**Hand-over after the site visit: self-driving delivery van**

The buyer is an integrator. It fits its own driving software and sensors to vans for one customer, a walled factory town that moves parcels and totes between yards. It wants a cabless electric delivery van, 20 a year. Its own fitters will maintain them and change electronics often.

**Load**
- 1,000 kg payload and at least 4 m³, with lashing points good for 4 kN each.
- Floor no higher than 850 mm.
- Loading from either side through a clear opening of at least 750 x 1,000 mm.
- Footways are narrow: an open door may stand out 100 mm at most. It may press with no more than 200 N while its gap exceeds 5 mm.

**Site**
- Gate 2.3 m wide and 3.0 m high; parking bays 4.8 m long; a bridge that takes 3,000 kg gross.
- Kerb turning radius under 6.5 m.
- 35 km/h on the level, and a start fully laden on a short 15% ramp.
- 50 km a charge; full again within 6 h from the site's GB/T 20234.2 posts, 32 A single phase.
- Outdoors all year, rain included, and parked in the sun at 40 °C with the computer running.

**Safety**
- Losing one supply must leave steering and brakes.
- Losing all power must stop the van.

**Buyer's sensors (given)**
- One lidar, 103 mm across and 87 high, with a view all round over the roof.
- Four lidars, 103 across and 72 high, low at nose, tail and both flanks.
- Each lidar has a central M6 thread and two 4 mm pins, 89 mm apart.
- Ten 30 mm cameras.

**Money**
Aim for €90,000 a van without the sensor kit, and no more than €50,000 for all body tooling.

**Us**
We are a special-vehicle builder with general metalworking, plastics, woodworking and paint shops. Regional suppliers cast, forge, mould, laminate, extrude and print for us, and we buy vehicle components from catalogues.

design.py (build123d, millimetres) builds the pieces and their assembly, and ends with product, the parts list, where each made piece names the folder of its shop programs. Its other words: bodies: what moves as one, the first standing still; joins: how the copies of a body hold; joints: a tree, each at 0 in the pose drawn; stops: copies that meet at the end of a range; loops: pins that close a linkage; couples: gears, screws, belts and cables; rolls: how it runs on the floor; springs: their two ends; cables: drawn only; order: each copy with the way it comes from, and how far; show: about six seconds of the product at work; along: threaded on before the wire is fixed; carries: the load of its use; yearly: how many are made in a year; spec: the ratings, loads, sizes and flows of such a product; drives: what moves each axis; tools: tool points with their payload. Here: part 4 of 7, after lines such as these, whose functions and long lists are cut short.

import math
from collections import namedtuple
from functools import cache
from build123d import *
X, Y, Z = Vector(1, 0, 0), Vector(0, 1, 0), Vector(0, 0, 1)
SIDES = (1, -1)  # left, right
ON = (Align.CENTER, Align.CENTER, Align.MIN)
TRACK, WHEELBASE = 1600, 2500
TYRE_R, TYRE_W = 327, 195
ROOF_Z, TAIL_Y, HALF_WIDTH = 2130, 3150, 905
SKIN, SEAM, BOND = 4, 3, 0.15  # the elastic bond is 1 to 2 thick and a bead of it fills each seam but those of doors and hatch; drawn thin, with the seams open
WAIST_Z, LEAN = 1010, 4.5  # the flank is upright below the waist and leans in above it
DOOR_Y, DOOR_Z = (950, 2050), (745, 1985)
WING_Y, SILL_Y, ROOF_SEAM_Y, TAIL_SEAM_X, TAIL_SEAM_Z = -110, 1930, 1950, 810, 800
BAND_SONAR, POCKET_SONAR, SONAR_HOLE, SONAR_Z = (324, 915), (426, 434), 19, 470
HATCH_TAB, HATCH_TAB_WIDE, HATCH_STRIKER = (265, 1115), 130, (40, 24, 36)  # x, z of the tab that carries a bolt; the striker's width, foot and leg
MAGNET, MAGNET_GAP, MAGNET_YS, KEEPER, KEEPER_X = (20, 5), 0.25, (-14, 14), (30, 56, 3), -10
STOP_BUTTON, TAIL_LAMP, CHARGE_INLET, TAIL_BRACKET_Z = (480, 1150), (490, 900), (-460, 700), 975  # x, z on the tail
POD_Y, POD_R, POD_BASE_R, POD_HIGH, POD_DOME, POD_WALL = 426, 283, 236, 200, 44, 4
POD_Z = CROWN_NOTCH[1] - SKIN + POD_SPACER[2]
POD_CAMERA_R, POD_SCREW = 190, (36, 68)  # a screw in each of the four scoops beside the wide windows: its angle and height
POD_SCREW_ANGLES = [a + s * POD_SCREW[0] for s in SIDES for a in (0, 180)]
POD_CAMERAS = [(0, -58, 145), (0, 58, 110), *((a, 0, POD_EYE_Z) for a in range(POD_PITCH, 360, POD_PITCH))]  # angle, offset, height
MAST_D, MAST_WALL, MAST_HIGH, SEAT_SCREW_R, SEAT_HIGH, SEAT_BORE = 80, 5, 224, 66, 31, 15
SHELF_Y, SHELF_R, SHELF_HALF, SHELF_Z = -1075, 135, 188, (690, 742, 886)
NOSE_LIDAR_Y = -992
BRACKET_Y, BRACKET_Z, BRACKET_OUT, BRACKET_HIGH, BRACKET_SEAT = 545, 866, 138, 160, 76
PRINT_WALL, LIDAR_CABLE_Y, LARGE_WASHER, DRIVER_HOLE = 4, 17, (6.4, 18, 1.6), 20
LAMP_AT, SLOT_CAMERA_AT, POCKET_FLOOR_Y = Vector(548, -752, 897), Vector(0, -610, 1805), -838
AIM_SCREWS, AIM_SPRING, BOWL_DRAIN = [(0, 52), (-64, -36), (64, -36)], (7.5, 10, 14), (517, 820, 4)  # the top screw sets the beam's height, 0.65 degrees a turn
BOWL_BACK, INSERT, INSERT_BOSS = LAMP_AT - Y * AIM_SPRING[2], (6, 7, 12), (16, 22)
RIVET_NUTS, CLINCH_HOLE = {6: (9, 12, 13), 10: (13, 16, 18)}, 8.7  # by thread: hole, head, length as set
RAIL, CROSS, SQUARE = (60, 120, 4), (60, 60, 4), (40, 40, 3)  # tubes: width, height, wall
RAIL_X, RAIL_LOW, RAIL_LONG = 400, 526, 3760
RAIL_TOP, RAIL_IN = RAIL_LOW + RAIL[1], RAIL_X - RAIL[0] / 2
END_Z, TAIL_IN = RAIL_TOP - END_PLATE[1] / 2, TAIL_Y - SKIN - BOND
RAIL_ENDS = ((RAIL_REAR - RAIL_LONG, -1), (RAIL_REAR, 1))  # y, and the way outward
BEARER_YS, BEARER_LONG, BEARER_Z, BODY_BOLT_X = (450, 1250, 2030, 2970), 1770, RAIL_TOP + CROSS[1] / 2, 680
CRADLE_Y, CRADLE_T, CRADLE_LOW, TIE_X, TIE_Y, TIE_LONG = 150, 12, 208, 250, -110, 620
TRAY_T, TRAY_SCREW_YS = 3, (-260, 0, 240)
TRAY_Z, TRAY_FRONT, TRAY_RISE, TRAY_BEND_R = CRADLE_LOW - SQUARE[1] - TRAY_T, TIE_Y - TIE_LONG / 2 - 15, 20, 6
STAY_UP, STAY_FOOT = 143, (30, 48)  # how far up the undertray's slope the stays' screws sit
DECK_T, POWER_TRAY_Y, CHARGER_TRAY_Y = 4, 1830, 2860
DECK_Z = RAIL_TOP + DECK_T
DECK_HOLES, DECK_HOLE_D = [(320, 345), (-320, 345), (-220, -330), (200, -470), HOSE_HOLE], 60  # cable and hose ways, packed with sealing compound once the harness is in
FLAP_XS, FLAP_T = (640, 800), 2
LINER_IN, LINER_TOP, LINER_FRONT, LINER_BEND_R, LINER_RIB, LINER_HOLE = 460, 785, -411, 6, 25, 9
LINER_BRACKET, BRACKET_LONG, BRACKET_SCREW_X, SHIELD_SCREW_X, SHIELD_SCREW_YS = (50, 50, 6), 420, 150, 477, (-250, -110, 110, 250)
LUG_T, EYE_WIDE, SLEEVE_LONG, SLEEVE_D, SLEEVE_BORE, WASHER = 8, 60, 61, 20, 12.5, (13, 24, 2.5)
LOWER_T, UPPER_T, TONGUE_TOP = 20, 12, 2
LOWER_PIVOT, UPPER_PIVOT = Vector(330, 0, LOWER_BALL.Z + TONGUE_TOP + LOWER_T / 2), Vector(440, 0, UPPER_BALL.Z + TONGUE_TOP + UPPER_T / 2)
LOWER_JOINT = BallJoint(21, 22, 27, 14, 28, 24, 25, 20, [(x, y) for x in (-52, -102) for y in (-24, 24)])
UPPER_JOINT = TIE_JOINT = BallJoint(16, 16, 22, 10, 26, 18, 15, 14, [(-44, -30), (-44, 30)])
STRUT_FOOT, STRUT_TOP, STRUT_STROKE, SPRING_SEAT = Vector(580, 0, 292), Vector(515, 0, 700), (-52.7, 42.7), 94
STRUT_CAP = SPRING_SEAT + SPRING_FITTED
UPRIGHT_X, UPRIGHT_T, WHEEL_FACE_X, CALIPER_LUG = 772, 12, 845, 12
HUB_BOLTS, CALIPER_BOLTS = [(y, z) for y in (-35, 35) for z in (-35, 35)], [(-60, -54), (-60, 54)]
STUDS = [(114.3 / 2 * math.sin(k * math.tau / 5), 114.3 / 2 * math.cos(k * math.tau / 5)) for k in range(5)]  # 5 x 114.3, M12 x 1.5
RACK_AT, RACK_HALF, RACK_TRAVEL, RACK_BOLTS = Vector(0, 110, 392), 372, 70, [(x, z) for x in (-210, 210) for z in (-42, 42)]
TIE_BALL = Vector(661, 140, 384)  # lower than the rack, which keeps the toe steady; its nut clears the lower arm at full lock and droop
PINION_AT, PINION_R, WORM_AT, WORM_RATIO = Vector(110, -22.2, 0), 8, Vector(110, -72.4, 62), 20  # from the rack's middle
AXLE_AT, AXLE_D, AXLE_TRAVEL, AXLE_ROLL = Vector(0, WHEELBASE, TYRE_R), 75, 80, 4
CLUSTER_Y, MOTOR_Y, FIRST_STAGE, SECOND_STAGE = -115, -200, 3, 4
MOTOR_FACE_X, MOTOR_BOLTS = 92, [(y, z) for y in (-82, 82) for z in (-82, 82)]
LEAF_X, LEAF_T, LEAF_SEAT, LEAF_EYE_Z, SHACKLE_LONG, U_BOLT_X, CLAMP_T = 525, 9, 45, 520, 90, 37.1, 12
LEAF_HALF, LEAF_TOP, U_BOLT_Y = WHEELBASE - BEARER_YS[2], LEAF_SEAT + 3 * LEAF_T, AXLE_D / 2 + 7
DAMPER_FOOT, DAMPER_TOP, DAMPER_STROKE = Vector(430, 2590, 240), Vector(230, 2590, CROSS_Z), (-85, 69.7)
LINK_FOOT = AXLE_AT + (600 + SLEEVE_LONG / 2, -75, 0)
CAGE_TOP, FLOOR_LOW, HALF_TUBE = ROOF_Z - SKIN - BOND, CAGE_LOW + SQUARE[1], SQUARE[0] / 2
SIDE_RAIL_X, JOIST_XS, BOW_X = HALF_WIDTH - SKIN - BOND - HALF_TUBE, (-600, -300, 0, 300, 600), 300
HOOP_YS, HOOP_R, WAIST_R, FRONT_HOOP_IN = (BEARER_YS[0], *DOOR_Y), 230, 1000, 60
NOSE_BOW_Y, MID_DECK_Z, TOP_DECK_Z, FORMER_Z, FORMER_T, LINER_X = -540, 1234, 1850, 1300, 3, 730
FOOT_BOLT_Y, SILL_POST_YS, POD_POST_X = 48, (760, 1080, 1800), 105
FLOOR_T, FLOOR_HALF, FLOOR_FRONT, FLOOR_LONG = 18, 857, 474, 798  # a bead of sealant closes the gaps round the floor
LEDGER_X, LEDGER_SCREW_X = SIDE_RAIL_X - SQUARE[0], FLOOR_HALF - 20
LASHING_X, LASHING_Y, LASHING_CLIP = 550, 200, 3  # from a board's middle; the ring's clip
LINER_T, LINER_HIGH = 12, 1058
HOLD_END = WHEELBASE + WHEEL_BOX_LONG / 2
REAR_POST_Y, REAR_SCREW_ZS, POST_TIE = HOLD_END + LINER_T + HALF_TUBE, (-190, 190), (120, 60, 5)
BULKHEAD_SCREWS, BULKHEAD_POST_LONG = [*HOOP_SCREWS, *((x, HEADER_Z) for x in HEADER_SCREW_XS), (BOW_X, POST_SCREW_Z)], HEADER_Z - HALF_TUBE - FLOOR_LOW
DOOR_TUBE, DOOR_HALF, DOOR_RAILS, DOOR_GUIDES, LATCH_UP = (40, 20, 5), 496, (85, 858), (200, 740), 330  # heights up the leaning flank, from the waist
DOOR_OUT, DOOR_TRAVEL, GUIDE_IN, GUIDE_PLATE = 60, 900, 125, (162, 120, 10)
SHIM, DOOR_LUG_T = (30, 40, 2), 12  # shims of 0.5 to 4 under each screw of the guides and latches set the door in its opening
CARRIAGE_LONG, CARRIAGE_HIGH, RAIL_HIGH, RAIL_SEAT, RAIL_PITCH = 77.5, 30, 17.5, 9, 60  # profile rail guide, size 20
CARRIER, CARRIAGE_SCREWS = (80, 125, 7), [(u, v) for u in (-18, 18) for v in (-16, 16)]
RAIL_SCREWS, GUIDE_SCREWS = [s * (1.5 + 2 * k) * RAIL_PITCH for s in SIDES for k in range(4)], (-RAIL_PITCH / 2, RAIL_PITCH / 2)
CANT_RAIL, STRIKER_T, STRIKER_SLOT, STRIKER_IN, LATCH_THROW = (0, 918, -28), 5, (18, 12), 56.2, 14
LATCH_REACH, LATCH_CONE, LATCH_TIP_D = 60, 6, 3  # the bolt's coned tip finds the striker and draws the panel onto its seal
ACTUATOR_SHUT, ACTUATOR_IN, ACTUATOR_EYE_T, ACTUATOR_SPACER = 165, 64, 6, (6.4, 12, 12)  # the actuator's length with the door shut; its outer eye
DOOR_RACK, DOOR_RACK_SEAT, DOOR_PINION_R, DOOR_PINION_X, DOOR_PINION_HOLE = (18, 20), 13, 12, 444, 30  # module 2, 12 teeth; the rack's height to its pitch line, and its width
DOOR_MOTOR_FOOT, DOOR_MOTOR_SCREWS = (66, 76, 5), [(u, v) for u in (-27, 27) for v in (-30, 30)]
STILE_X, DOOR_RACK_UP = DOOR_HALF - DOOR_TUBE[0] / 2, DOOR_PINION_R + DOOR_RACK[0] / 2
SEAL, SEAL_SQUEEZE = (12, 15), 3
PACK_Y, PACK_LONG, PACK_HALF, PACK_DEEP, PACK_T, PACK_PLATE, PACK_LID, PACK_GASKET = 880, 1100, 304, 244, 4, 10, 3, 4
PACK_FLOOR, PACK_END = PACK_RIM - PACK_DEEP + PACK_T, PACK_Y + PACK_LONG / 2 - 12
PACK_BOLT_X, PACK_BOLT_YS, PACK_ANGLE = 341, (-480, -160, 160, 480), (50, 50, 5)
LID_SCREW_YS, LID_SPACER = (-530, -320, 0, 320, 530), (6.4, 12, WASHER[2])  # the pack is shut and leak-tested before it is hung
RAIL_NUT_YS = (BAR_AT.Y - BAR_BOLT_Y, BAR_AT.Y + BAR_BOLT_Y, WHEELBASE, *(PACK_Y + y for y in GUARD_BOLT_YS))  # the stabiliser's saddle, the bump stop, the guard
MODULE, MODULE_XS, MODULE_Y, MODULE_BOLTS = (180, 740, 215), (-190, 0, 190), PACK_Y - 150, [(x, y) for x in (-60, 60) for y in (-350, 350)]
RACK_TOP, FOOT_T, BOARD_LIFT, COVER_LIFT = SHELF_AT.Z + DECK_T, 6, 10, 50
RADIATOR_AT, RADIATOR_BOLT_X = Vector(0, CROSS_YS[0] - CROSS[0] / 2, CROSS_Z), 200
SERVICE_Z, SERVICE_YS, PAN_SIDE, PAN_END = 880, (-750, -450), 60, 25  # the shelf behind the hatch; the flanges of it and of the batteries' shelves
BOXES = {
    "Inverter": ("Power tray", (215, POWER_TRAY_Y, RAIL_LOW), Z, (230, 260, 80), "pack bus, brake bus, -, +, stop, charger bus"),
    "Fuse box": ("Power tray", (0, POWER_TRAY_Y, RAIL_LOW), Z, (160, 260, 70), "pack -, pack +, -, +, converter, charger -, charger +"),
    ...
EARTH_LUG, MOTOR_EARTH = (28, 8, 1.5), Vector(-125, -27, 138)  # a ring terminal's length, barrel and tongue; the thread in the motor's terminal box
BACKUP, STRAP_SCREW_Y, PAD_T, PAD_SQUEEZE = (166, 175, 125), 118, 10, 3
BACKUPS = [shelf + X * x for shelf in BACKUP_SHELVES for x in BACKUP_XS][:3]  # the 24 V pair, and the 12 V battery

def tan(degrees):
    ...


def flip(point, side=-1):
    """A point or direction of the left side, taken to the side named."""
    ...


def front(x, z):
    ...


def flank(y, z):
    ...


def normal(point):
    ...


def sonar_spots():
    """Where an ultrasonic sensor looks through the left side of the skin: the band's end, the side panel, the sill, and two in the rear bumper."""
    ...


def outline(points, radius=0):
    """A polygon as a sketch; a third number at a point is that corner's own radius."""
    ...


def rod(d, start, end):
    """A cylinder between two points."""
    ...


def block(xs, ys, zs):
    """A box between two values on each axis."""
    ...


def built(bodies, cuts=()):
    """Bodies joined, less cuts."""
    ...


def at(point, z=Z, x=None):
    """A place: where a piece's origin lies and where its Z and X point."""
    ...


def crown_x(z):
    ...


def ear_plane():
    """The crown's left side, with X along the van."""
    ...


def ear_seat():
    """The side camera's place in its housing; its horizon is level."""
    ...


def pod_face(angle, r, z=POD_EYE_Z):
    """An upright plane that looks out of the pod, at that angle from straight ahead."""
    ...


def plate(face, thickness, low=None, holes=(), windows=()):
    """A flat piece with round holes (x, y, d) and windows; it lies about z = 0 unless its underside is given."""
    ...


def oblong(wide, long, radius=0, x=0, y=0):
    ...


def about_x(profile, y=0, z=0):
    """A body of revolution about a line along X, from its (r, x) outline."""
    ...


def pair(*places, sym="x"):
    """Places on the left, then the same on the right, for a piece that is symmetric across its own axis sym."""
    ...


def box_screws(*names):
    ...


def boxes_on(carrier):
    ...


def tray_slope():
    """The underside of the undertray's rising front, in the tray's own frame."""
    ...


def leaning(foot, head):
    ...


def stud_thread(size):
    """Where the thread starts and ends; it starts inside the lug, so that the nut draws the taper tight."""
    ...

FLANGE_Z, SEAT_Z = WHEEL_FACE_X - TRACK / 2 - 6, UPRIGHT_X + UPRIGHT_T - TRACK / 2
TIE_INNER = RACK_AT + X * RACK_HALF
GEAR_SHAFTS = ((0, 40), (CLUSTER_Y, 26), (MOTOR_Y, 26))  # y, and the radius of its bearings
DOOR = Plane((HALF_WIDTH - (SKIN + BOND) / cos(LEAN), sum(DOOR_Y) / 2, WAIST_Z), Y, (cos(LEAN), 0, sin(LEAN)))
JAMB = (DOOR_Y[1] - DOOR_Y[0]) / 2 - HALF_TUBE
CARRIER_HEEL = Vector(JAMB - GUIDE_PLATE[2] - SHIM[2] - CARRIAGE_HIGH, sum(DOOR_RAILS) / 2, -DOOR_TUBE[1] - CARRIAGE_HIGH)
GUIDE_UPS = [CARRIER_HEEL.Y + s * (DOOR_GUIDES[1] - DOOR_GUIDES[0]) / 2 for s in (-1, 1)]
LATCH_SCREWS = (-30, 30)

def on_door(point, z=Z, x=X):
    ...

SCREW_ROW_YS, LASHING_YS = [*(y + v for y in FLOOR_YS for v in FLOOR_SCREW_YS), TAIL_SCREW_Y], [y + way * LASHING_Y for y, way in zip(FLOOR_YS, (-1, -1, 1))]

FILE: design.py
def make_door_motor():
    """Its foot is z = 0; the motor stands along Y on the worm's case."""
    wide, long, t = DOOR_MOTOR_FOOT
    case = [plate(oblong(wide, long, 6), t, 0, [(u, v, 5.5) for u, v in DOOR_MOTOR_SCREWS]), rod(56, (0, 0, 0), Z * 52), rod(42, (0, 0, 28), (0, 135, 28))]
    return built(case, [rod(10.1, (0, 0, 0), Z * 44.05), rod(44.1, Z * 11.95, Z * 24.05)])


def make_door_pinion():
    """The worm wheel, its shaft and the pinion, as pitch cylinders."""
    rack_face = DOOR_RACK[1] - CARRIAGE_HIGH - CARRIER[2]
    return built([rod(10, Z * rack_face, Z * 44), rod(44, Z * 12, Z * 24), rod(2 * DOOR_PINION_R - 0.2, Z * (rack_face - DOOR_RACK[1] + 3), Z * rack_face)])


def make_door_rack():
    """It stands on the stiles, z = 0, with its teeth down; drawn to its pitch line."""
    high, wide = DOOR_RACK
    with BuildPart() as part:
        Box(2 * DOOR_HALF, high, wide, align=ON)
        with Locations(*[(s * STILE_X, 0, wide) for s in SIDES]):
            CounterBoreHole(3, 5, wide - DOOR_RACK_SEAT)
    return part.part


def make_door_latch():
    """A motor bolt, which stays drawn back until its switch finds the door shut; its base is z = 0."""
    return built([block((-45, 44), (-20, 20), (0, 30)), plate(oblong(30, 80, 6), FOOT_T, 0, [(0, y, 6.6) for y in LATCH_SCREWS])], [rod(10.1, (0, 0, 15), (45, 0, 15)), block((-LATCH_THROW - 10, 10), (-8.05, 8.05), (6.95, 23.05))])


def make_latch_bolt():
    pin = about_x([(0, 10), (5, 10), (5, LATCH_REACH - LATCH_CONE), (LATCH_TIP_D / 2, LATCH_REACH), (0, LATCH_REACH)], 0, 15)
    return built([block((-10, 10), (-8, 8), (7, 23)), pin])


def make_door_seal():
    """An EPDM strip round the opening, drawn free, about the door's middle."""
    (wide, thick), high = SEAL, DOOR.from_local_coords((0, DOOR_RAILS[1] + 40, 0))  # its hollow is left out
    edge = [(SIDE_RAIL_X + HALF_TUBE, FLOOR_LOW), (SIDE_RAIL_X + HALF_TUBE, WAIST_Z - 40), (DOOR.origin.X - 40 * tan(LEAN), WAIST_Z + 40), (high.X, high.Z)]
    strip = Plane.XZ * outline([(u + SEAL_SQUEEZE, v) for u, v in edge] + [(u + SEAL_SQUEEZE - thick, v - (v > WAIST_Z + 50)) for u, v in edge[::-1]])
    return built([extrude(strip, JAMB, both=True)], [block((0, HALF_WIDTH), (wide - JAMB, JAMB - wide), (FLOOR_LOW + wide, high.Z + 1 - wide))])


# ======== Places that several pieces share
FRONT_HUB, REAR_HUB = (at((TRACK / 2, y, TYRE_R), X) for y in (0, WHEELBASE))
PIVOTS, TIE_RUN = (LOWER_PIVOT, UPPER_PIVOT), TIE_BALL - TIE_INNER
FRONT_EYE, REAR_EYE = (Vector(LEAF_X, WHEELBASE + s * LEAF_HALF, LEAF_EYE_Z) for s in (-1, 1))
SHACKLE_TOP = REAR_EYE + Z * SHACKLE_LONG
FORKED_EYES = [at(STRUT_FOOT, Y), at(STRUT_TOP, Y), at(FRONT_EYE, X), at(REAR_EYE, X), at(SHACKLE_TOP, X)]
DAMPER_EYES = [at(DAMPER_FOOT, Y), at(DAMPER_TOP, -Y), at(LINK_FOOT, X)]  # the last is the stabiliser link's
STRUT, DAMPER = leaning(STRUT_FOOT, STRUT_TOP), leaning(DAMPER_FOOT, DAMPER_TOP)
STEERING_MOTOR, TRACTION_MOTOR = at(RACK_AT + WORM_AT - X * 60, -X), at(AXLE_AT + (MOTOR_FACE_X, MOTOR_Y, 0), X)
GEAR_BEARINGS = [at(AXLE_AT + (55, y, 0), X) for y, _ in GEAR_SHAFTS]
RAIL_FACES = [at((s * RAIL_X, y, END_Z), Y * way) for y, way in RAIL_ENDS for s in SIDES]
FLAPS = [(BEARER_YS[0] - CROSS[0] / 2, -1), (BEARER_YS[2] + CROSS[0] / 2, 1), (BEARER_YS[3] - CROSS[0] / 2, -1)]  # the bearer's face, and the way it looks
OVER = Rot(X=180)
FLOOR_TOP, ROOF_TUBE_Z = FLOOR_LOW + FLOOR_T, CAGE_TOP - HALF_TUBE
DOOR_WAYS = [on_door((0, up, -DOOR_TUBE[1]), -Z) for up in DOOR_RAILS]
GUIDE_WAYS = [on_door((CARRIER_HEEL.X + CARRIAGE_HIGH, up, DOOR_OUT / 2 - GUIDE_IN), -X, Z) for up in GUIDE_UPS]
DOOR_CARRIAGES, GUIDE_CARRIAGES = [p * Pos(X=DOOR_TRAVEL / 2) for p in DOOR_WAYS], [p * Pos(X=-DOOR_OUT / 2) for p in GUIDE_WAYS]
LATCHES = [on_door((-s * (JAMB + HALF_TUBE), LATCH_UP, -SQUARE[0] - SHIM[2]), -Z, X * s) for s in SIDES]  # front, rear
ACTUATOR_EYES = [on_door((CARRIER_HEEL.X + ACTUATOR_SPACER[2] + ACTUATOR_EYE_T / 2, CARRIER_HEEL.Y, -ACTUATOR_IN - k * ACTUATOR_SHUT), X * s, -Z) for k, s in enumerate(SIDES)]
DOOR_MOTOR, DOOR_RACK_AT = on_door((DOOR_PINION_X, CARRIER_HEEL.Y, CARRIER_HEEL.Z - CARRIER[2]), -Z, -X), on_door((0, CARRIER_HEEL.Y + DOOR_RACK_UP, -DOOR_TUBE[1]), -Z)
BODY_MOUNTS, BOW_BOLTS = [Pos(s * BODY_BOLT_X, y) for s in SIDES for y in BEARER_YS], pair(*(Pos(BOW_X, NOSE_BOW_Y + s * FOOT_BOLT_Y) for s in SIDES))
PACK_MOUNTS, LID_SCREWS = ([Pos(s * PACK_BOLT_X, PACK_Y + y) for s in SIDES for y in ys] for ys in (PACK_BOLT_YS, LID_SCREW_YS))
STRAP_MOUNTS = [Pos(p + Y * s * STRAP_SCREW_Y) for p in BACKUPS for s in SIDES]
LASHINGS = pair(*(Pos(LASHING_X, y, FLOOR_TOP) for y in LASHING_YS), sym="y")
STAYS = pair(Pos(Z=TRAY_Z) * tray_slope().location * Pos(RAIL_X, -STAY_UP, TRAY_T))
LINER_BRACKET_AT = Vector(RAIL_X + (RAIL[0] + BRACKET_LONG) / 2, LINER_FRONT, RAIL_TOP)
SHIELD_SEATS = [at((SHIELD_SCREW_X, y, LINER_TOP), -Z) for y in SHIELD_SCREW_YS]
BEARER_SEATS = [at((x, y + way * FLAP_T, BEARER_Z), Y * way) for y, way in FLAPS for x in FLAP_XS]
ARCH_SEATS = [*BEARER_SEATS[:2], *SHIELD_SEATS, *(at(LINER_BRACKET_AT + (s * BRACKET_SCREW_X, FLAP_T, -LINER_BRACKET[0] / 2), Y) for s in SIDES)]
LINER_SCREWS = pair(*(p * Pos(Z=LARGE_WASHER[2]) for p in ARCH_SEATS), *BEARER_SEATS[2:])
# Both ends of each earth strap: a screw of its own clamps the ring terminal on bare metal, which is sealed afterwards
EARTHS = [("Battery rear wall", at((-140, PACK_END, 330), Y, Z)), ("Power tray", at((-113, POWER_TRAY_Y - 130, RAIL_LOW), Z, -Y)),
          ("Power tray", at((-113, POWER_TRAY_Y + 130, RAIL_LOW), Z, Y)), ("Traction stator", TRACTION_MOTOR * at(MOTOR_EARTH, -X, -Z)),
          ("Nose deck", at((200, -620, DECK_Z), Z, -X)), ("Service shelf", at((230, -600, SERVICE_Z - DECK_T), -Z, -X))]
# The mouths of the rivet nuts
TRAY_NUTS = [at((s * TIE_X, TIE_Y + y, TRAY_Z + TRAY_T), -Z) for s in SIDES for y in TRAY_SCREW_YS]
LINER_NUTS = pair(*(at((x, y, BEARER_Z), Y * way) for y, way in FLAPS for x in FLAP_XS))
RADIATOR_NUTS = pair(at(RADIATOR_AT + X * RADIATOR_BOLT_X, -Y))
RAIL_NUTS = [at((RAIL_X, y, RAIL_LOW), -Z) for y in RAIL_NUT_YS]
FLOOR_NUTS = [Pos(x, y, FLOOR_LOW) for x in JOIST_XS[::2] for y in SCREW_ROW_YS]
LEDGER_NUTS = pair(*(Pos(LEDGER_SCREW_X, y, FLOOR_LOW) for y in SCREW_ROW_YS[:4]))
BULKHEAD_NUTS = pair(*(at((x, HOOP_YS[0] + HALF_TUBE, z), Y) for x, z in BULKHEAD_SCREWS))
LATCH_SHIMS, GUIDE_SHIMS = [p * Pos(0, y, -SHIM[2]) for p in LATCHES for y in LATCH_SCREWS], [p * Pos(x, 0, -SHIM[2]) * Rot(Z=90) for p in GUIDE_WAYS for x in GUIDE_SCREWS]
LATCH_NUTS = pair(*LATCH_SHIMS)
REAR_LINERS = [at((0, HOLD_END + LINER_T, FLOOR_TOP + LINER_HIGH * k / 4), -Y) for k in (1, 3)]
POST_NUTS = [p * Pos(s * BOW_X, z) for s in SIDES for p in REAR_LINERS for z in REAR_SCREW_ZS]
POD = Pos(0, POD_Y, POD_Z)
ROOF_LIDAR = POD * Pos(Z=POD_HIGH + POD_DOME + SEAT_HIGH)
BRACKETS = [*pair(at((HALF_WIDTH + BOND, BRACKET_Y, BRACKET_Z), Z, Y)), at((0, TAIL_Y + BOND, TAIL_BRACKET_Z), Z, -X)]
LIDARS = [Pos(0, NOSE_LIDAR_Y, SHELF_Z[2]), *(p * Pos(Y=-BRACKET_SEAT) for p in BRACKETS)]
POD_EYES = [POD * pod_face(angle, POD_CAMERA_R, z).location * Pos(X=u) for angle, u, z in POD_CAMERAS]
EAR_EYES, SLOT_CAMERA, HEADLAMPS = pair(ear_plane().location * ear_seat()), at(SLOT_CAMERA_AT, -Y), pair(at(LAMP_AT, -Y))
AIM_SEATS, LAMP_FEED = pair(*(at(BOWL_BACK + (u, 0, v), Y) for u, v in AIM_SCREWS)), front(619, 905) + Y * 16
POD_SCREWS = [POD * pod_face(a, POD_CAMERA_R, POD_SCREW[1]).location for a in POD_SCREW_ANGLES]
SENSOR_SEATS = [p * OVER * Pos(Z=PRINT_WALL) for p in (*LIDARS, *EAR_EYES, SLOT_CAMERA)]


def on_skin(point, out=BOND):
    return at(point + normal(point) * out, normal(point))


def inside(point, deep=BOND):
    """A place so far under the skin's inside, with Z inward."""
    return on_skin(point, -SKIN - deep) * OVER


HATCH_CLEAR = MAGNET_GAP + MAGNET[1] + KEEPER[2]
HATCH, HATCH_LATCH = inside(front(*HATCH_TAB), MAGNET_GAP) * Pos(X=KEEPER_X), inside(front(*HATCH_TAB), HATCH_CLEAR + FORMER_T) * Pos(X=HATCH_TAB_WIDE / 2 - 44)
HATCH_SCREWS = pair(*(HATCH_LATCH * Pos(0, y, FOOT_T) for y in LATCH_SCREWS))
SONARS = [inside(sonar_spots()[0], SKIN + 2 * BOND), at((POCKET_SONAR[0], POCKET_FLOOR_Y + PRINT_WALL + BOND, POCKET_SONAR[1]), Y), *map(inside, sonar_spots()[1:])]
SEAM_STRIPS = [*(at((crown_x(DOOR_Z[1]), y, DOOR_Z[1]), ear_plane().z_dir) * OVER * Pos(Z=SKIN + BOND / 2) for y in (270, 670)),
               *(inside(flank(y, z)) * Rot(Z=90) for y, z in ((WING_Y, 1540), (DOOR_Y[0], 505), (SILL_Y, 505)))]

BOX_SHEETS = ("Power tray", "Charger tray", "Rack shelf", "Nose deck", "Service shelf", "Battery shelf-1", "Battery shelf-2")
CLINCH_NUTS = [*((carrier, p * OVER * Pos(Z=FOOT_T + DECK_T)) for carrier in BOX_SHEETS for p in box_screws(*boxes_on(carrier))),
               *((carrier, p * OVER * Pos(Z=DECK_T)) for carrier, p in EARTHS if carrier in BOX_SHEETS),
               *((f"{carrier}-{1 if p.position.X > 0 else 2}", p * step) for carrier, places, step in (
                   ("Battery shelf", STRAP_MOUNTS, OVER * Pos(Z=DECK_T)), ("Spray shield", pair(*SHIELD_SEATS), OVER * Pos(Z=2 * FLAP_T)), ("Undertray stay", STAYS, Pos(Z=DECK_T))) for p in places),
               *(("Mid deck", p * OVER * Pos(Z=FOOT_T + FORMER_T)) for p in HATCH_SCREWS),
               *(("Camera spider", p * OVER * Pos(Z=FORMER_T)) for p in POD_SCREWS)]


# ======== Parts list
def made(material, finish):
    return {"material": material, "finish": finish}


def bought(name, grams=None, finish="steel", material="steel C45", threads=()):
    return {"bought": name} | ({"grams": grams, "finish": finish, "material": material} if grams else {}) | ({"threads": list(threads)} if threads else {})


def xyz(point):
    return [round(v, 4) + 0 for v in point]


def tapped(d, mouth, run, pitch=None, male=False):
    return {"male": male, "d": d, "pitch": pitch or PITCH[d], "from": xyz(mouth), "to": xyz(Vector(mouth) + run)}


def stud(d, root, run, pitch=None):
    return tapped(d, root, run, pitch, True)


def spacer(high):
    return bought(f"hexagon spacer M3 x {high}, male and female", round(high / 5), "nickel", "brass C360", [stud(3, (0, 0, 0), -Z * 6), tapped(3, (0, 0, high), -Z * 7)])


def flanged(d, long, extra=""):
    return bought(f"hex flange bolt M{d} x {long}, class 8.8, zinc plated, DIN 6921{extra}", round(0.006 * d * d * (long + 2.5 * d)), "zinc steel", threads=[stud(d, -Z * long, Z * min(long - 2 * PITCH[d], 2 * d + 6))])


def blind_nut(d):
    thread = tapped(d, -Z * RIVET_NUTS[d][2], Z * (d + 0.5))
    return bought(f"blind rivet nut M{d}, countersunk head, knurled, sheet 1.5-4.5, steel", round(d * d / 10), "zinc steel", "zinc steel", [thread])


PITCH = {3: 0.5, 5: 0.8, 6: 1, 8: 1.25, 10: 1.5, 12: 1.75, 14: 2, 20: 2.5}
WHITE, POD_GREY = "#f4f4f6 paint", "#c3c7cf paint"
STEEL, TURNED = made("structural steel S355", "black paint"), made("steel C45", "blackened steel")
SHEET, BLACK_SHEET, TUBE = made("aluminium 5052-H32", "aluminium"), made("aluminium 5052-H32", "black paint"), made("aluminium 6063-T6", "aluminium")
PANEL, SMOKED, GLAZING = made("ASA", WHITE), made("PC", "black plastic"), made("acrylic", "#1b2026 plastic")
WHITE_PRINT, GREY_PRINT, BLACK_PRINT = made("PA12", WHITE), made("PA12", POD_GREY), made("PA12", "black plastic")
PLYWOOD, FOAM = made("plywood", "plywood"), made("foam", "black rubber")  # closed-cell EPDM, drawn at its free thickness
COIL_OVER, SHOCK_ABSORBER = "shock absorber with spring seat, 95 stroke", "shock absorber with bushed eyes, 155 stroke"
LOAD_JOINT, BALL_JOINT = "bolt-on load-bearing ball joint, 42 ball, 1:8 taper, M20 stud", "bolt-on ball joint, 32 ball, 1:8 taper, M14 stud"
HUB_UNIT, ROAD_WHEEL = "wheel hub unit 5 x 114.3 with sealed double-row bearing and speed ring", "alloy wheel 15 x 6J with tyre 195/70 R15C"
STEERING_GEAR = "electric steering rack 8 kN with tie rods, 20:1 worm gearbox, angle sensor and twin-winding motor 24 V 800 W"
DRIVE_AXLE, MOTOR = "rigid drive axle with 12:1 two-stage gearbox (shafts on NJ 205 E) and open differential", "permanent-magnet traction motor 96 V 36 kW 160 Nm with resolver and thermistor"
PARKING_BRAKE, COOLER = "spring-applied parking brake cable actuator, 1600 N, 30 stroke, with release motor 24 V 100 W, holding magnet and hand release", "radiator 520 x 205 with fan 12 V 80 W"
SHORT_GUIDE, LONG_GUIDE = "profile rail guide size 20 with carriage and end stops, 60 travel", "profile rail guide size 20 with carriage and end stops, 900 travel"
MOTOR_LATCH = "motor-driven door bolt 12 V 12 W, 150 N, with closed switch and inside release"
DOOR_ACTUATOR = "self-locking linear actuator 12 V 20 W, 400 N, 60 stroke, with encoder, force limit, limit switches and hand release"
DOOR_DRIVE = "sliding door drive: self-locking worm gearbox with motor 12 V 50 W, encoder, force limit and hand release, pinion and rack of module 2"
LOW_LIDAR, TOP_LIDAR, SONAR = "16-line lidar 12 V 8 W", "32-line spinning lidar 12 V 10 W with motor", "flush ultrasonic sensor 12 V 0.3 W with holder and decoupling ring"
WIDE_WASHER, BACK_THREAD = "large washer ISO7093 M6, 18 x 1.6, zinc steel", tapped(6, (0, 0, 0), Z * 12)
WHEEL_STUDS = [stud(12, (x, y, FLANGE_Z + 10), Z * 28, 1.5) for x, y in STUDS]
CARRIAGE_THREADS = [tapped(5, (u, v, CARRIAGE_HIGH), -Z * 6) for u, v in CARRIAGE_SCREWS]


def tongue_threads(size):
    return [tapped(12, (x, y, TONGUE_TOP), -Z * (TONGUE_TOP + size.mouth)) for x, y in size.bolts]


def stud_threads(size):
    start, end = stud_thread(size)
    return [stud(size.thread, Z * start, Z * (end - start))]


def axle_threads(side):
    return [tapped(12, flip(DAMPER_FOOT - AXLE_AT, side) - Y * SLEEVE_LONG / 2, -Y * 26), tapped(12, flip(LINK_FOOT - AXLE_AT - X * SLEEVE_LONG / 2, side), -X * side * 24),
            *(tapped(12, (side * UPRIGHT_X, y, z), X * side * UPRIGHT_T) for y, z in CALIPER_BOLTS)]


PARTS = {  # how many of each, and how it is had
    # Frame
    "Frame rail": (2, STEEL),
    "Cross member": (5, STEEL),
    "Damper beam": (1, STEEL),
    "Body bearer": (4, STEEL),
    "Crush tube": (10, STEEL),
    "End plate": (8, STEEL),
    "Crash beam": (2, STEEL),
    "Crush can": (2, STEEL),
    "Bumper carrier": (1, STEEL),
    "Bumper absorber": (1, FOAM),
    "Crash beam bolt": (16, bought("ISO4017 M10x35")),
    "Crash beam nut": (16, bought("ISO7040 M10")),
    "Cradle plate": (2, STEEL),
    "Cradle gusset": (4, STEEL),
    "Cradle tie": (2, STEEL),
    "Nose deck": (1, STEEL),
    "Strut tower": (4, STEEL),
    "Spray shield": (2, STEEL),
    "Liner bracket": (2, STEEL),
    "Undertray stay": (2, STEEL),
    "Outrigger": (6, STEEL),
    "Lashing post": (6, STEEL),
    "Spring hanger": (4, STEEL),
    "Shackle block": (2, STEEL),
    "Battery bearer": (2, STEEL),
    "Power tray": (1, STEEL),
    "Charger tray": (1, STEEL),
    "Clinch nut": (len(CLINCH_NUTS), bought("CLINCH M6")),
    "Frame rivet nut": (20, blind_nut(6)),
    "Rail rivet nut": (12, blind_nut(10)),
    "Deck grommet": (len(DECK_HOLES), bought("rubber grommet for a 60 mm hole, 60 x 54, 4 mm panel", 9, "black rubber", "rubber EPDM")),
    "Undertray": (1, BLACK_SHEET),
    "Undertray screw": (8, bought("ISO4762 M6x16")),
    "Arch liner left": (1, BLACK_SHEET),
    "Arch liner right": (1, BLACK_SHEET),
    "Arch seal left": (1, bought("edge seal with lip 12 x 17 for 2 mm sheet, 1730 long, left", 300, "black rubber", "rubber EPDM")),
    "Arch seal right": (1, bought("edge seal with lip 12 x 17 for 2 mm sheet, 1730 long, right", 300, "black rubber", "rubber EPDM")),
    "Splash guard": (4, BLACK_SHEET),
    "Liner washer": (16, bought(WIDE_WASHER, 2.8, "zinc steel", "zinc steel")),
    "Liner screw": (24, bought("ISO4762 M6x16")),
    # Front suspension
    "Lower wishbone": (2, STEEL),
    "Upper wishbone": (2, STEEL),
    "Pivot tube": (4, STEEL),
    "Pivot bush": (8, bought("flanged polyurethane suspension bush 35 x 45 x 88, 95 Shore A, with grease grooves", 75, "yellow plastic", "TPU")),
    "Pivot shaft": (4, TURNED),
    "Pivot bolt": (8, bought("ISO4017 M20x45")),
    "Strut lug": (4, STEEL),
    "Strut body": (2, bought(COIL_OVER, 2600, "black paint")),
    "Strut rod": (2, bought(COIL_OVER, 450, "chrome", threads=[stud(14, (0, 0, STRUT_CAP - 14), Z * 24)])),
    "Strut eye": (2, bought("top eye with spring seat, M14", 1200, "black paint", threads=[tapped(14, (0, 0, -14), Z * 28)])),
    "Strut buffer": (2, bought("solid polyurethane bump buffer 60 x 63, 80 Shore A, for a 16 rod", 185, "yellow plastic", "TPU")),
    "Front spring": (2, made("spring steel", "red paint")),
    "Pivot sleeve": (16, TURNED),
    "Eye bolt": (10, bought("ISO4017 M12x100")),
    "Eye nut": (12, bought("ISO7040 M12")),
    "Lower ball joint": (2, bought(LOAD_JOINT, 1250, "blackened steel", threads=tongue_threads(LOWER_JOINT))),
    "Lower ball stud": (2, bought(LOAD_JOINT, 470, material="alloy steel 42CrMo4", threads=stud_threads(LOWER_JOINT))),
    "Lower stud nut": (2, bought("ISO7040 M20")),
    "Ball joint": (2, bought(BALL_JOINT, 590, "blackened steel", threads=tongue_threads(UPPER_JOINT))),
    "Ball stud": (2, bought(BALL_JOINT, 200, material="alloy steel 42CrMo4", threads=stud_threads(UPPER_JOINT))),
    "Lower joint bolt": (8, bought("ISO4017 M12x35")),
    "Upper joint bolt": (4, bought("ISO4017 M12x25")),
    "Ball stud nut": (4, bought("ISO7040 M14")),
    "Upright": (2, STEEL),
    "Lower lug": (2, STEEL),
    "Upper lug": (2, STEEL),
    "Steering arm left": (1, STEEL),
    "Steering arm right": (1, STEEL),
    "Arm gusset": (2, STEEL),
    # Hubs, brakes and wheels
    "Hub bearing": (2, bought(HUB_UNIT, 1700, threads=[tapped(12, (y, z, SEAT_Z), Z * 14) for y, z in HUB_BOLTS])),
    "Hub": (2, bought(HUB_UNIT, 2700, threads=WHEEL_STUDS)),
    "Hub bolt": (8, bought("ISO4017 M12x25")),
    "Front disc": (2, bought("brake disc 280 x 24", 8000, "cast iron", "cast iron")),
    "Rear disc": (2, bought("brake disc 280 x 12", 5300, "cast iron", "cast iron")),
    "Front caliper": (2, bought("brake caliper for a 280 x 24 disc", 4400, "dark grey paint", "cast iron")),
    "Rear caliper": (2, bought("brake caliper with parking lever for a 280 x 12 disc", 4400, "dark grey paint", "cast iron")),
    "Caliper bolt": (8, bought("ISO4017 M12x25")),
    "Wheel": (4, bought(ROAD_WHEEL, 9200, "dark grey paint", "aluminium A356")),
    "Tyre": (4, bought(ROAD_WHEEL, 12000, "black rubber", "rubber")),
    "Wheel nut": (20, bought("wheel nut M12 x 1.5", 28, "blackened steel", threads=[tapped(12, (0, 0, 0), Z * 18, 1.5)])),
    # Steering
    "Steering housing": (1, bought(STEERING_GEAR, 3600, "aluminium", "aluminium A380", [tapped(12, (x, CRADLE_Y - RACK_AT.Y, z), -Y * 22) for x, z in RACK_BOLTS])),
    "Steering rack": (1, bought(STEERING_GEAR, 3600)),
    "Steering pinion": (1, bought(STEERING_GEAR, 600)),
    "Steering stator": (1, bought(STEERING_GEAR, 3000, "black paint")),
    "Steering rotor": (1, bought(STEERING_GEAR, 1400)),
    "Tie rod": (2, bought(STEERING_GEAR, 1050, "blackened steel")),
    "Tie rod stud": (2, bought(STEERING_GEAR, 200, material="alloy steel 42CrMo4", threads=stud_threads(TIE_JOINT))),
    "Rack bolt": (4, bought("ISO4017 M12x30")),
    # Rear axle
    "Axle housing left": (1, bought(DRIVE_AXLE, 24000, "black paint", threads=axle_threads(1) + [tapped(10, (MOTOR_FACE_X, MOTOR_Y + y, z), -X * 16) for y, z in MOTOR_BOLTS])),
    "Axle housing right": (1, bought(DRIVE_AXLE, 21000, "black paint", threads=axle_threads(-1))),
    "Input pinion": (1, bought(DRIVE_AXLE, 880)),
    "Gear cluster": (1, bought(DRIVE_AXLE, 3800)),
    "Differential": (1, bought(DRIVE_AXLE, 10500)),
    "Half shaft": (2, bought(DRIVE_AXLE, 7600, threads=WHEEL_STUDS)),
    "Gear bearing inner": (4, bought(DRIVE_AXLE, 65)),
    "Gear bearing outer": (4, bought(DRIVE_AXLE, 65)),
    "Carrier bearing inner": (2, bought(DRIVE_AXLE, 150)),
    "Carrier bearing outer": (2, bought(DRIVE_AXLE, 150)),
    "Wheel bearing inner": (2, bought(DRIVE_AXLE, 260)),
    "Wheel bearing outer": (2, bought(DRIVE_AXLE, 260)),
    "Traction stator": (1, bought(MOTOR, 28000, "aluminium", threads=[tapped(6, MOTOR_EARTH, X * 14)])),
    "Traction rotor": (1, bought(MOTOR, 16000)),
    "Motor bolt": (4, bought("ISO4017 M10x30")),
    "Leaf spring": (2, bought("three-leaf spring 940 x 60 with bushed eyes, 120 N/mm", 10800, "black paint", "spring steel")),
    "U-bolt": (4, bought("U-bolt M14 for a 75 tube", 440, "zinc steel", threads=[stud(14, (0, s * U_BOLT_Y, LEAF_TOP + 34), -Z * 40) for s in SIDES])),
    "Spring plate": (2, STEEL),
    "U-bolt nut": (8, bought("ISO7040 M14")),
    "Shackle bush": (2, bought("polyurethane shackle bush 20 x 30 x 60, 95 Shore A, with grease grooves", 30, "yellow plastic", "TPU")),
    "Shackle plate": (4, STEEL),
    "Bump stop": (2, bought("polyurethane bump stop 70 x 110, 90 Shore A, with M10 stud", 440, "yellow plastic", "TPU", [stud(10, (0, 0, 0), Z * 20)])),
    "Damper body": (2, bought(SHOCK_ABSORBER, 1500, "black paint")),
    "Damper rod": (2, bought(SHOCK_ABSORBER, 800, "chrome")),
    "Eye washer": (6, bought("ISO7089 M12")),
    "Axle lug bolt": (4, bought("ISO4017 M12x80")),
    "Damper top bolt": (2, bought("ISO4017 M12x140")),
    "Stabiliser bar": (1, made("alloy steel 42CrMo4", "black paint")),
    "Stabiliser mount": (2, bought("stabiliser saddle with slit bush for a 20 bar", 260, "zinc steel")),
    "Saddle bolt": (4, bought("ISO4017 M10x25")),
    "Stabiliser link": (2, bought("stabiliser link with bushed eyes, 182 long", 600, "black paint")),
    # Battery
    "Battery guard": (1, STEEL),
    "Guard bolt": (6, flanged(10, 25)),
    "Battery tray": (1, SHEET),
    "Battery front wall": (1, SHEET),
    "Battery rear wall": (1, SHEET),
    "Switchgear plate": (1, SHEET),
    "Battery gasket": (1, FOAM),
    "Gasket washer": (8, bought("ISO7089 M12")),
    "Battery lid": (1, SHEET),
    "Lid spacer": (10, bought("aluminium round spacer M6 x 2.5, plain, outside 12", 0.5, "aluminium", "aluminium 6061-T6")),
    "Lid screw": (10, bought("ISO4762 M6x20")),
    "Lid nut": (10, bought("ISO7040 M6")),
    "Cell module": (3, bought("lithium iron phosphate battery module 32 V 270 Ah with cell protection and thermistors", 58000, "#2f5fa8 plastic", "aluminium 3003-H14", [tapped(8, (x, y, 0), Z * 16) for x, y in MODULE_BOLTS])),
    "Module bolt": (12, flanged(8, 16, ", with a captive nitrile seal")),
    "Cable gland": (4, bought("cable gland M25 x 1.5", 70, "nickel", "brass C360", [stud(25, (0, 0, 0), -Z * 10, 1.5)])),
    "Battery vent": (1, bought("membrane vent with burst relief M25 x 1.5", 30, "aluminium", "aluminium 6061-T6", [stud(25, (0, 0, 0), -Z * 10, 1.5)])),
    "Battery bolt": (8, flanged(12, 30)),
    "Battery nut": (8, bought("hexagon weld nut M12, DIN 929", 14, "black paint", "mild steel S235", [tapped(12, (0, 0, 0), Z * 10)])),
    # Electrics, brake actuators and cooling
    "Inverter": (1, bought("liquid-cooled traction inverter 96 V 450 A with resolver input and CAN", 7500, "aluminium", "aluminium A380")),
    "Fuse box": (1, bought("power distribution box 96 V with fuses 400 A, 80 A and 40 A", 4000, "aluminium", "aluminium A380")),
    "Converter": (1, bought("DC converter 96 V to 24 V 80 A and 12 V 80 A", 5500, "aluminium", "aluminium A380")),
    "Charger": (1, bought("on-board charger 6.6 kW, 96 V 68 A, IP67, with CAN, pilot input, auxiliary output 12 V 10 A and two sealed fans", 9500, "aluminium", "aluminium A380")),
    "Brake actuator": (1, bought("electro-hydraulic brake actuator 24 V 400 W with two isolated supply inputs, two circuits of 10 MPa with pressure sensors", 7500, "aluminium", "aluminium A380")),
    "Coolant tank": (1, bought("coolant tank 1.8 l, filled", 2200, "white plastic", "PA6-GF30")),
    "Brake fluid tank": (1, bought("remote brake fluid reservoir 0.5 l, filled", 700, "white plastic", "PA6-GF30")),
    "Coolant pump": (1, bought("coolant pump 12 V 60 W", 900, "black plastic", "PA6-GF30")),
    "Horn": (1, bought("horn 12 V 40 W", 350, "black plastic", "PA6-GF30")),
    "Fuse panel": (1, bought("sealed fuse and relay panel 12 V and 24 V with CAN, wake input, main and reversing relays, low-voltage cut-off and jump-start posts", 2400, "black plastic", "PA6-GF30")),
    "Reserve fuse box": (1, bought("sealed three-way fuse box 24 V with charging diode", 500, "black plastic", "PA6-GF30")),
    "Battery fuse": (1, bought("battery fuse 100 A 32 V in a sealed holder", 350, "black plastic", "PA6-GF30")),
    "Computer": (1, bought("liquid-cooled driving computer 12 V 300 W, IP65, for coolant to 65 C, with ten camera ports and two dry-break hose couplings DN10", 9500, "dark grey paint", "aluminium A380")),
    "Network switch": (1, bought("eight-port Ethernet switch 12 V 70 W, IP67, with power over Ethernet", 700, "dark grey paint", "aluminium A380")),
    "Router": (1, bought("mobile router 12 V 10 W, IP67, with built-in antennas", 450, "dark grey paint", "aluminium A380")),
    "Position receiver": (1, bought("RTK satellite receiver with inertial unit 12 V 6 W, IP67", 800, "red paint", "aluminium A380")),
    "Radio stop receiver": (1, bought("radio stop and handset receiver 12 V 3 W, IP67, with two break contacts and a wake contact", 400, "yellow plastic", "PA6-GF30")),
    "Stop relay": (1, bought("two-channel safety relay 12 V 3 W with force-guided instant and delayed contacts, in a sealed case", 450, "yellow plastic", "PA6-GF30")),
    "Battery manager": (1, bought("battery management unit for 30 cells with CAN", 500, "black plastic", "PA6-GF30")),
    "Minus contactor": (1, bought("contactor 500 A, coil 12 V", 650, "black plastic", "PA6-GF30")),
    "Precharge resistor": (1, bought("precharge resistor 50 ohm 100 W with relay", 150, "aluminium", "aluminium A380")),
    "Plus contactor": (1, bought("contactor 500 A, coil 12 V", 650, "black plastic", "PA6-GF30")),
    "Standby converter": (1, bought("isolated DC converter 96 V to 12 V 60 W with input fuses and low-voltage cut-off", 400, "aluminium", "aluminium A380")),
    "Main fuse": (1, bought("fuse 500 A 150 V in its holder", 450, "white plastic", "PA6-GF30")),
    "Service disconnect": (1, bought("manual service disconnect 500 A", 500, "orange plastic", "PA6-GF30")),
    "Parking actuator": (1, bought(PARKING_BRAKE, 1250, "black paint", "aluminium A380")),
    "Parking rod": (1, bought(PARKING_BRAKE, 350)),
    "Box screw": (len(box_screws(*BOXES)), bought("ISO4762 M6x14")),
    "Earth lug": (len(EARTHS), bought("ring terminal M6 for 16 mm2, tinned copper", 8, "zinc steel", "copper")),
    "Earth screw": (len(EARTHS), bought("ISO4762 M6x12")),
    "Radiator": (1, bought(COOLER, 3200, "aluminium", "aluminium 3003-H14")),
    "Radiator fan": (1, bought(COOLER, 900, "black plastic", "PA6-GF30")),
    "Radiator screw": (2, bought("ISO4762 M6x20")),
    "Backup battery": (3, bought("sealed lead-acid battery 12 V 26 Ah", 8500, "black plastic", "ABS")),
    "Battery seat": (3, SHEET),
    "Battery pad": (3, FOAM),
    "Battery strap": (3, SHEET),
    "Strap screw": (6, bought("ISO4762 M6x14")),
    "Isolator": (4, bought("vibration isolator 40 x 30 with steel ends, M8", 90, "black paint", threads=[tapped(8, (0, 0, 0), Z * 11), tapped(8, (0, 0, 30), -Z * 11)])),
    "Isolator bolt": (8, bought("ISO4017 M8x12")),
    "Rack shelf": (1, SHEET),
    "Controller board": (1, made("FR4", "green plastic")),
    "Board standoff": (4, spacer(BOARD_LIFT)),
    "Cover standoff": (4, spacer(COVER_LIFT)),
    "Controller case": (1, TUBE),
    "Controller gasket": (1, FOAM),
    "Controller cover": (1, SHEET),
    "Controller socket": (8, bought("circular connector M12 A, 5 pins, panel, front mount, 60 V, 4 A, IP67", 21, "nickel", "brass C360", [stud(16, (0, 0, 0), -Z * 15, 1.5)])),
    "Socket nut": (8, bought("thin nut M16 x 1.5", 2.8, "nickel", "brass C360", [tapped(16, (0, 0, 0), Z * 3, 1.5)])),
    "Cover screw": (4, bought("ISO4762 M3x10")),
    # Cage, floor and liners
    "Sleeper": (4, TUBE),
    "Body bolt": (8, flanged(12, 90)),
    "Body nut": (8, bought("ISO7040 M12")),
    "Floor joist": (5, TUBE),
    "Side rail": (2, TUBE),
    "Floor ledger": (2, TUBE),
    "Sill post": (6, TUBE),
    "Front hoop": (1, TUBE),
    "Door hoop": (2, TUBE),
    "Header": (1, TUBE),
    "Bulkhead post": (3, TUBE),
    "Long stringer": (4, TUBE),
    "Nose bow": (2, TUBE),
    "Tail bow": (2, TUBE),
    "Rear post": (2, TUBE),
    "Post tie": (2, SHEET),
    "Bow foot": (2, SHEET),
    "Foot bolt": (4, flanged(8, 25)),
    "Foot nut": (4, bought("ISO7040 M8")),
    "Pod post": (2, TUBE),
    "Roof adaptor": (1, SHEET),
    "Mid deck": (1, SHEET),
    "Service shelf": (1, SHEET),
    "Battery shelf": (2, SHEET),
    "Hatch keeper": (2, STEEL),
    "Top deck": (1, SHEET),
    "Rear former left": (1, SHEET),
    "Rear former right": (1, SHEET),
    "Cage rivet nut": (47, blind_nut(6)),
    "Latch rivet nut": (8, blind_nut(6)),
    "Floor board": (2, PLYWOOD),
    "Rear floor board": (1, PLYWOOD),
    "Tail board": (1, PLYWOOD),
    "Floor screw": (29, bought("ISO10642 M6x35")),
    "Lashing spacer": (6, bought("steel round spacer M10 x 25, plain, outside 22", 58, "zinc steel", "mild steel S235")),
    "Lashing ring": (6, bought("folding lashing ring with clip for an M10 bolt, 400 daN, ISO 27956", 65, "zinc steel")),
    "Lashing bolt": (6, bought("ISO4017 M10x45")),
    "Wheel box": (2, BLACK_SHEET),
    "Wheel box end": (4, BLACK_SHEET),
    "Bulkhead": (2, PLYWOOD),
    "Bulkhead screw": (10, bought("ISO4762 M6x25")),
    "Side liner": (2, PLYWOOD),
    "Rear liner": (2, PLYWOOD),
    "Rear liner screw": (8, bought("ISO4762 M6x25")),
    "Front liner": (2, SHEET),
    "Roof liner": (2, PLYWOOD),
    # Doors
    "Guide plate": (4, SHEET),
    "Guide rail": (4, bought(SHORT_GUIDE, 350)),
    "Guide carriage": (4, bought(SHORT_GUIDE, 300, threads=CARRIAGE_THREADS)),
    "Door carrier": (2, TUBE),
    "Door carriage": (4, bought(LONG_GUIDE, 300, threads=CARRIAGE_THREADS)),
    "Door rail": (4, bought(LONG_GUIDE, 2200)),
    "Guide rail screw": (8, bought("ISO4762 M5x20")),
    "Door rail screw": (32, bought("ISO4762 M5x16")),
    "Guide carriage screw": (16, bought("ISO4762 M5x12")),
    "Door carriage screw": (16, bought("ISO4762 M5x12")),
    "Door rail tube": (4, TUBE),
    "Door stile": (4, TUBE),
    "Door bottom tube": (2, TUBE),
    "Door rib": (8, SHEET),
    "Door striker": (2, SHEET),
    "Carrier striker": (2, SHEET),
    "Door latch": (4, bought(MOTOR_LATCH, 420, "zinc steel")),
    "Latch bolt": (4, bought(MOTOR_LATCH, 70)),
    "Latch screw": (8, bought("ISO4762 M6x25")),
    "Door shim": (16, SHEET),
    "Actuator lug": (2, SHEET),
    "Door actuator": (2, bought(DOOR_ACTUATOR, 330, "aluminium", "zinc")),
    "Door actuator rod": (2, bought(DOOR_ACTUATOR, 90, "chrome")),
    "Actuator spacer": (4, bought("aluminium round spacer M6 x 12, plain, outside 12", 2.6, "aluminium", "aluminium 6061-T6")),
    "Actuator screw": (4, bought("ISO4762 M6x25")),
    "Door motor": (2, bought(DOOR_DRIVE, 950, "black paint", "zinc")),
    "Door pinion": (2, bought(DOOR_DRIVE, 220)),
    "Door rack": (2, bought(DOOR_DRIVE, 2780, "zinc steel")),
    "Door motor screw": (8, bought("ISO4762 M5x12")),
    "Door rack screw": (4, bought("ISO4762 M5x20")),
    "Door seal": (2, bought("hollow door seal 12 x 15 with moulded corners", 400, "black rubber", "rubber EPDM")),
    # Skin
    "Bumper centre": (1, PANEL),
    "Bumper corner left": (1, PANEL),
    "Bumper corner right": (1, PANEL),
    "Wing left": (1, PANEL),
    "Wing right": (1, PANEL),
    "Roof corner left": (1, PANEL),
    "Roof corner right": (1, PANEL),
    "Nose hatch panel": (1, PANEL),
    "Nose panel": (1, PANEL),
    "Brow panel": (1, PANEL),
    "Side panel left": (1, PANEL),
    "Side panel right": (1, PANEL),
    "Door skin": (2, PANEL),
    "Sill panel": (2, PANEL),
    "Quarter panel left": (1, PANEL),
    "Quarter panel right": (1, PANEL),
    "Roof panel": (1, PANEL),
    "Rear roof panel": (1, PANEL),
    "Tail panel": (1, PANEL),
    "Rear bumper": (1, PANEL),
    "Black band": (1, SMOKED),
    "Band end left": (1, SMOKED),
    "Band end right": (1, SMOKED),
    "Lamp lens left": (1, made("PC", "clear")),
    "Lamp lens right": (1, made("PC", "clear")),
    "Lamp mask left": (1, SMOKED),
    "Lamp mask right": (1, SMOKED),
    "Slot window": (1, SMOKED),
    "Crown": (1, PANEL),
    "Seam strip": (10, made("ASA", "white plastic")),
    "Hatch magnet": (4, bought("MAGNET 20x5")),
    "Hatch striker": (2, SHEET),
    "Hatch latch": (2, bought(MOTOR_LATCH, 420, "zinc steel")),
    "Hatch bolt": (2, bought(MOTOR_LATCH, 70)),
    "Hatch latch screw": (4, bought("ISO4762 M6x14")),
    "Hatch seal": (1, bought("lip seal 28 x 4 with moulded corners", 110, "black rubber", "rubber EPDM")),
    "Lidar shelf": (1, WHITE_PRINT),
    "Lamp bowl left": (1, BLACK_PRINT),
    "Light ring left": (1, made("PA12", "white plastic")),
    "Lamp ribs left": (1, BLACK_PRINT),
    "Bumper pocket left": (1, WHITE_PRINT),
    "Camera housing left": (1, WHITE_PRINT),
    "Lamp bowl right": (1, BLACK_PRINT),
    "Light ring right": (1, made("PA12", "white plastic")),
    "Lamp ribs right": (1, BLACK_PRINT),
    "Bumper pocket right": (1, WHITE_PRINT),
    "Camera housing right": (1, WHITE_PRINT),
    "Camera window": (2, GLAZING),
    "Slot camera cup": (1, BLACK_PRINT),
    "Slot camera hood": (1, BLACK_PRINT),
    "Lidar bracket": (3, WHITE_PRINT),
    # Lamps, displays and sensors
    "Headlamp module": (2, bought("sealed LED headlamp module 12 V 30 W with finned heat sink, three-point flange, indicator and daytime light output", 1000, "black paint", "aluminium A380")),
    "Lamp gasket": (2, FOAM),
    "Aiming insert": (6, bought("INSERT M6x12")),
    "Aiming spring": (6, bought("compression spring 1.25 x 10, free length 20, 6.4 N/mm, ground ends, stainless", 1.9, "steel", "stainless spring steel 301")),
    "Aiming washer": (6, bought(WIDE_WASHER, 2.8, "zinc steel", "zinc steel")),
    "Aiming screw": (6, bought("ISO4762 M6x35")),
    "Light strip left": (1, bought("sealed side-emitting LED strip 12 V 4 W, 8 x 510, left lead", 14, "white plastic", "PVC")),
    "Light strip right": (1, bought("sealed side-emitting LED strip 12 V 4 W, 8 x 510, right lead", 14, "white plastic", "PVC")),
    "Tail lamp": (2, bought("LED tail, stop and indicator lamp 12 V 8 W", 450, "red plastic", "acrylic")),
    "Display": (2, bought("outdoor display 12 V 70 W with toughened cover glass", 15000, "black plastic", "glass")),
    "Stop button": (2, bought("emergency stop button 22 mm with two break contacts", 70, "red plastic", "PA6", [stud(22, (0, 0, 0), -Z * 20, 1)])),
    "Stop button nut": (2, bought("ring nut M22 x 1", 4, "black plastic", "PA6", [tapped(22, (0, 0, 0), Z * 8, 1)])),
    "Charge inlet": (1, bought("charge inlet GB/T 20234.2, 32 A, with cap and pilot contact", 350, "black plastic", "PA6-GF30")),
    "Ultrasonic sensor": (10, bought(SONAR + ", white", 20, "white plastic", "PBT-GF30")),
    "Band ultrasonic sensor": (2, bought(SONAR + ", black", 20, "black plastic", "PBT-GF30")),
    "Lidar": (4, bought(LOW_LIDAR, 650, "black plastic", "aluminium 6061-T6", [BACK_THREAD])),
    "Lidar cap": (4, bought(LOW_LIDAR, 180, "aluminium", "aluminium 6061-T6")),
    "Camera": (10, bought("automotive camera 12 V 2 W", 60, "black plastic", "aluminium 6061-T6", [BACK_THREAD])),
    "Sensor washer": (7, bought(WIDE_WASHER, 2.8, "zinc steel", "zinc steel")),
    "Sensor screw": (7, bought("ISO4762 M6x14")),
    "GNSS antenna": (2, bought("satellite antenna with M16 stud, 5 V 0.2 W", 450, "white plastic", "ASA", [stud(16, (0, 0, 0), -Z * 22, 1.5)])),
    "Antenna nut": (2, bought("sealing nut M16 x 1.5", 20, "nickel", "brass C360", [tapped(16, (0, 0, 0), Z * 8, 1.5)])),
    # Roof pod
    "Pod seal": (1, FOAM),
    "Pod spacer": (4, bought("aluminium round spacer M8 x 8, plain, outside 16", 3.1, "aluminium", "aluminium 6061-T6")),
    "Pod base": (1, SHEET),
    "Pod bolt": (4, bought("ISO4017 M8x25")),
    "Camera spider": (1, SHEET),
    "Pod camera screw": (7, bought("ISO4762 M6x12")),
    "Mast": (1, TUBE),
    "Mast flange": (1, SHEET),
    "Pod quarter left": (2, GREY_PRINT),
    "Pod quarter right": (2, GREY_PRINT),
    "Pod screw": (4, bought("ISO4762 M6x20")),
    "Pod wide window": (2, GLAZING),
    "Pod narrow window": (4, GLAZING),
    "Lens hood": (1, made("aluminium 6061-T6", "aluminium")),
    "Pod lid": (1, made("ASA", POD_GREY)),
    "Lidar seat": (1, made("aluminium 6061-T6", "aluminium")),
    "Seat screw": (4, bought("ISO4762 M6x20")),
    "Roof lidar": (1, bought(TOP_LIDAR, 450, "black plastic", "aluminium 6061-T6", [BACK_THREAD])),
    "Roof lidar rotor": (1, bought(TOP_LIDAR, 330, "aluminium", "aluminium 6061-T6")),
    "Roof lidar cap": (1, bought(TOP_LIDAR, 150, "aluminium", "aluminium 6061-T6")),
    "Roof lidar screw": (1, bought("ISO4762 M6x25")),
}


# ======== How it holds together and moves
HANDS, ENDS = {"left": 1, "right": -1}, {"front": 1, "rear": 2}


def every(*names):
    """The copies of these pieces; a name with a number is that one copy."""
    return [copy for name in names for copy in ([f"{name}-{k + 1}" for k in range(PARTS[name][0])] if name in PARTS else [name])]


def unit(sold_as):
    """The copies that make up one bought unit."""
    return every(*(name for name, (_, entry) in PARTS.items() if entry.get("bought") == sold_as))


def of(side, *names):
    """The copies on one side; "Pin-2" is that side's second pin."""
    out = []
    for name in names:
        handed = f"{name} {'left' if side > 0 else 'right'}"
        piece, number = (handed, "") if handed in PARTS else (name, "") if name in PARTS else name.rsplit("-", 1)
        copies = every(piece)
        half = copies[len(copies) // 2:] if side < 0 or len(copies) == 1 else copies[:len(copies) // 2]
        out += [half[int(number) - 1]] if number else half
    return out


def joined(how, first, *others):
    return [[a, b, how] for a in every(first) for b in every(*others)]


def joined_each_side(how, first, *others):
    return [[a, b, how] for s in SIDES for a in of(s, first) for b in of(s, *others)]


def matched(how, firsts, seconds):
    return [[a, b, how] for a, b in zip(firsts, seconds)]


def repeated(*counts):
    """So many times each of these copies: (copy, times), ..."""
    return [copy for name, times in counts for copy in every(name) for _ in range(times)]


JOINS = [
    # Frame, wishbones and knuckles are MAG welded in jigs, and painted before bushes and rivet nuts go in
    *joined("weld", "Frame rail", "Cross member", "Damper beam", "Body bearer", "Cradle plate", "Nose deck", "Power tray", "Charger tray"),
    *joined_each_side("weld", "Frame rail", "Strut tower", "Battery bearer", "Cradle gusset", "Liner bracket", "Undertray stay", "Outrigger"), *matched("weld", every("Lashing post"), every("Outrigger")),
    *matched("weld", every("Cradle gusset"), 2 * every("Cradle plate")), *matched("weld", every("Cradle gusset"), 2 * ["Cross member-3", "Cross member-2"]),
    *matched("weld", every("End plate"), every("Frame rail", "Frame rail", "Crush can", "Crash beam-2", "Crash beam-2")),
    *joined("weld", "Crash beam-1", "Crush can", "Bumper carrier"), *joined("glue", "Crash beam-1", "Bumper absorber"),
    *matched("weld", every("Crush tube"), every("Body bearer", "Body bearer", "Damper beam", "Damper beam")), *joined_each_side("weld", "Battery bearer", "Battery nut"),
    *joined("weld", "Cradle tie", "Cradle plate"), *joined("weld", "Nose deck", "Strut tower", "Spray shield", "Liner bracket"), *joined("weld", "Spring hanger", "Body bearer-3"), *joined("weld", "Shackle block", "Body bearer-4"),
    *joined_each_side("weld", "Lower wishbone", "Pivot tube-1", "Strut lug"), *joined_each_side("weld", "Upper wishbone", "Pivot tube-2"),
    *joined_each_side("press", "Pivot tube-1", "Pivot bush-1", "Pivot bush-2"), *joined_each_side("press", "Pivot tube-2", "Pivot bush-3", "Pivot bush-4"),
    *joined_each_side("weld", "Upright", "Lower lug", "Upper lug", "Steering arm", "Arm gusset"), *joined_each_side("weld", "Steering arm", "Arm gusset"),
    *joined_each_side("press", "Strut rod", "Strut buffer"), *joined_each_side("press", "Shackle block", "Shackle bush"), *joined("snap", "Deck grommet", "Nose deck"),
    # Threads in sheet and thin tube. Every screw without a lock nut gets thread locker, which also seals those in the battery's and the controller's case
    *matched("press", every("Clinch nut"), every(*(carrier for carrier, _ in CLINCH_NUTS))), *joined_each_side("crimp", "Rail rivet nut", "Frame rail"),
    *matched("crimp", every("Frame rivet nut"), repeated(("Cradle tie", 3), ("Cross member-1", 2), *2 * [(f"Body bearer-{k}", 2) for k in (1, 3, 4)])),
    *matched("crimp", every("Cage rivet nut"), repeated(*((f"Floor joist-{k}", len(SCREW_ROW_YS)) for k in (1, 3, 5)), *(row for k in (3, 1) for row in (("Front hoop", 2), ("Header", 2), (f"Bulkhead post-{k}", 1))), ("Rear post", 4), ("Floor ledger", 4))),
    # Battery case, cage, door frames and pod frame are TIG welded
    *joined("weld", "Battery tray", "Battery front wall", "Battery rear wall", "Switchgear plate"),
    *joined("weld", "Sleeper", "Floor joist"), *joined("weld", "Side rail", "Sleeper-1", "Sleeper-2", "Sleeper-3", "Door hoop"),
    *joined("weld", "Floor ledger", "Sleeper-2", "Sleeper-3"), *joined_each_side("weld", "Floor ledger", "Side rail"),
    *joined("weld", "Service shelf", "Nose bow"), *joined("weld", "Battery shelf", "Front hoop"), *matched("weld", every("Battery shelf"), ["Bulkhead post-3", "Bulkhead post-1"]),
    *joined("weld", "Front hoop", "Sleeper-1", "Header", "Pod post"), *joined("weld", "Door hoop", "Long stringer"),
    *joined("weld", "Header", "Bulkhead post"), *matched("weld", every("Bulkhead post"), every("Floor joist")[1:]),
    *joined("weld", "Door hoop-2", "Tail bow", "Guide plate", "Actuator lug", "Rear former left", "Rear former right"), *matched("weld", every("Tail bow", "Rear post"), 2 * ["Floor joist-4", "Floor joist-2"]),
    *joined_each_side("weld", "Post tie", "Rear post", "Tail bow"), *joined_each_side("weld", "Wheel box", "Wheel box end"),
    *joined_each_side("weld", "Side rail", "Sill post"), *joined_each_side("weld", "Tail bow", "Rear former"),
    *joined_each_side("weld", "Nose bow", "Bow foot", "Header", "Mid deck", "Top deck"), *joined("weld", "Pod post", "Roof adaptor"),
    *joined_each_side("weld", "Door rail tube", "Door stile"), *joined_each_side("weld", "Door rib", "Door rail tube-1", "Door bottom tube"),
    *joined_each_side("weld", "Door stile-1", "Door striker"), *joined_each_side("weld", "Door carrier", "Carrier striker"),
    *joined("weld", "Pod base", "Camera spider", "Mast"), *joined("weld", "Mast", "Mast flange"),
    # The foam seals are self-adhesive, and their spacers are stuck down so that they stay put while the joint is closed
    *joined("glue", "Battery tray", "Battery gasket", "Gasket washer"), *joined("glue", "Crown", "Pod seal", "Roof adaptor"), *joined("glue", "Roof adaptor", "Pod spacer"),
    # Liners and skin are bonded with elastic polyurethane adhesive. The bead that seals the pod's lid has no join here
    *joined_each_side("glue", "Side liner", "Rear former", "Wheel box"), *joined_each_side("glue", "Wheel box", "Quarter panel"), *matched("glue", every("Wheel box"), ["Floor joist-5", "Floor joist-1"]),
    *joined("glue", "Door hoop-2", "Wheel box end-1", "Wheel box end-3"), *joined("glue", "Front liner", "Front hoop", "Door hoop-1"),
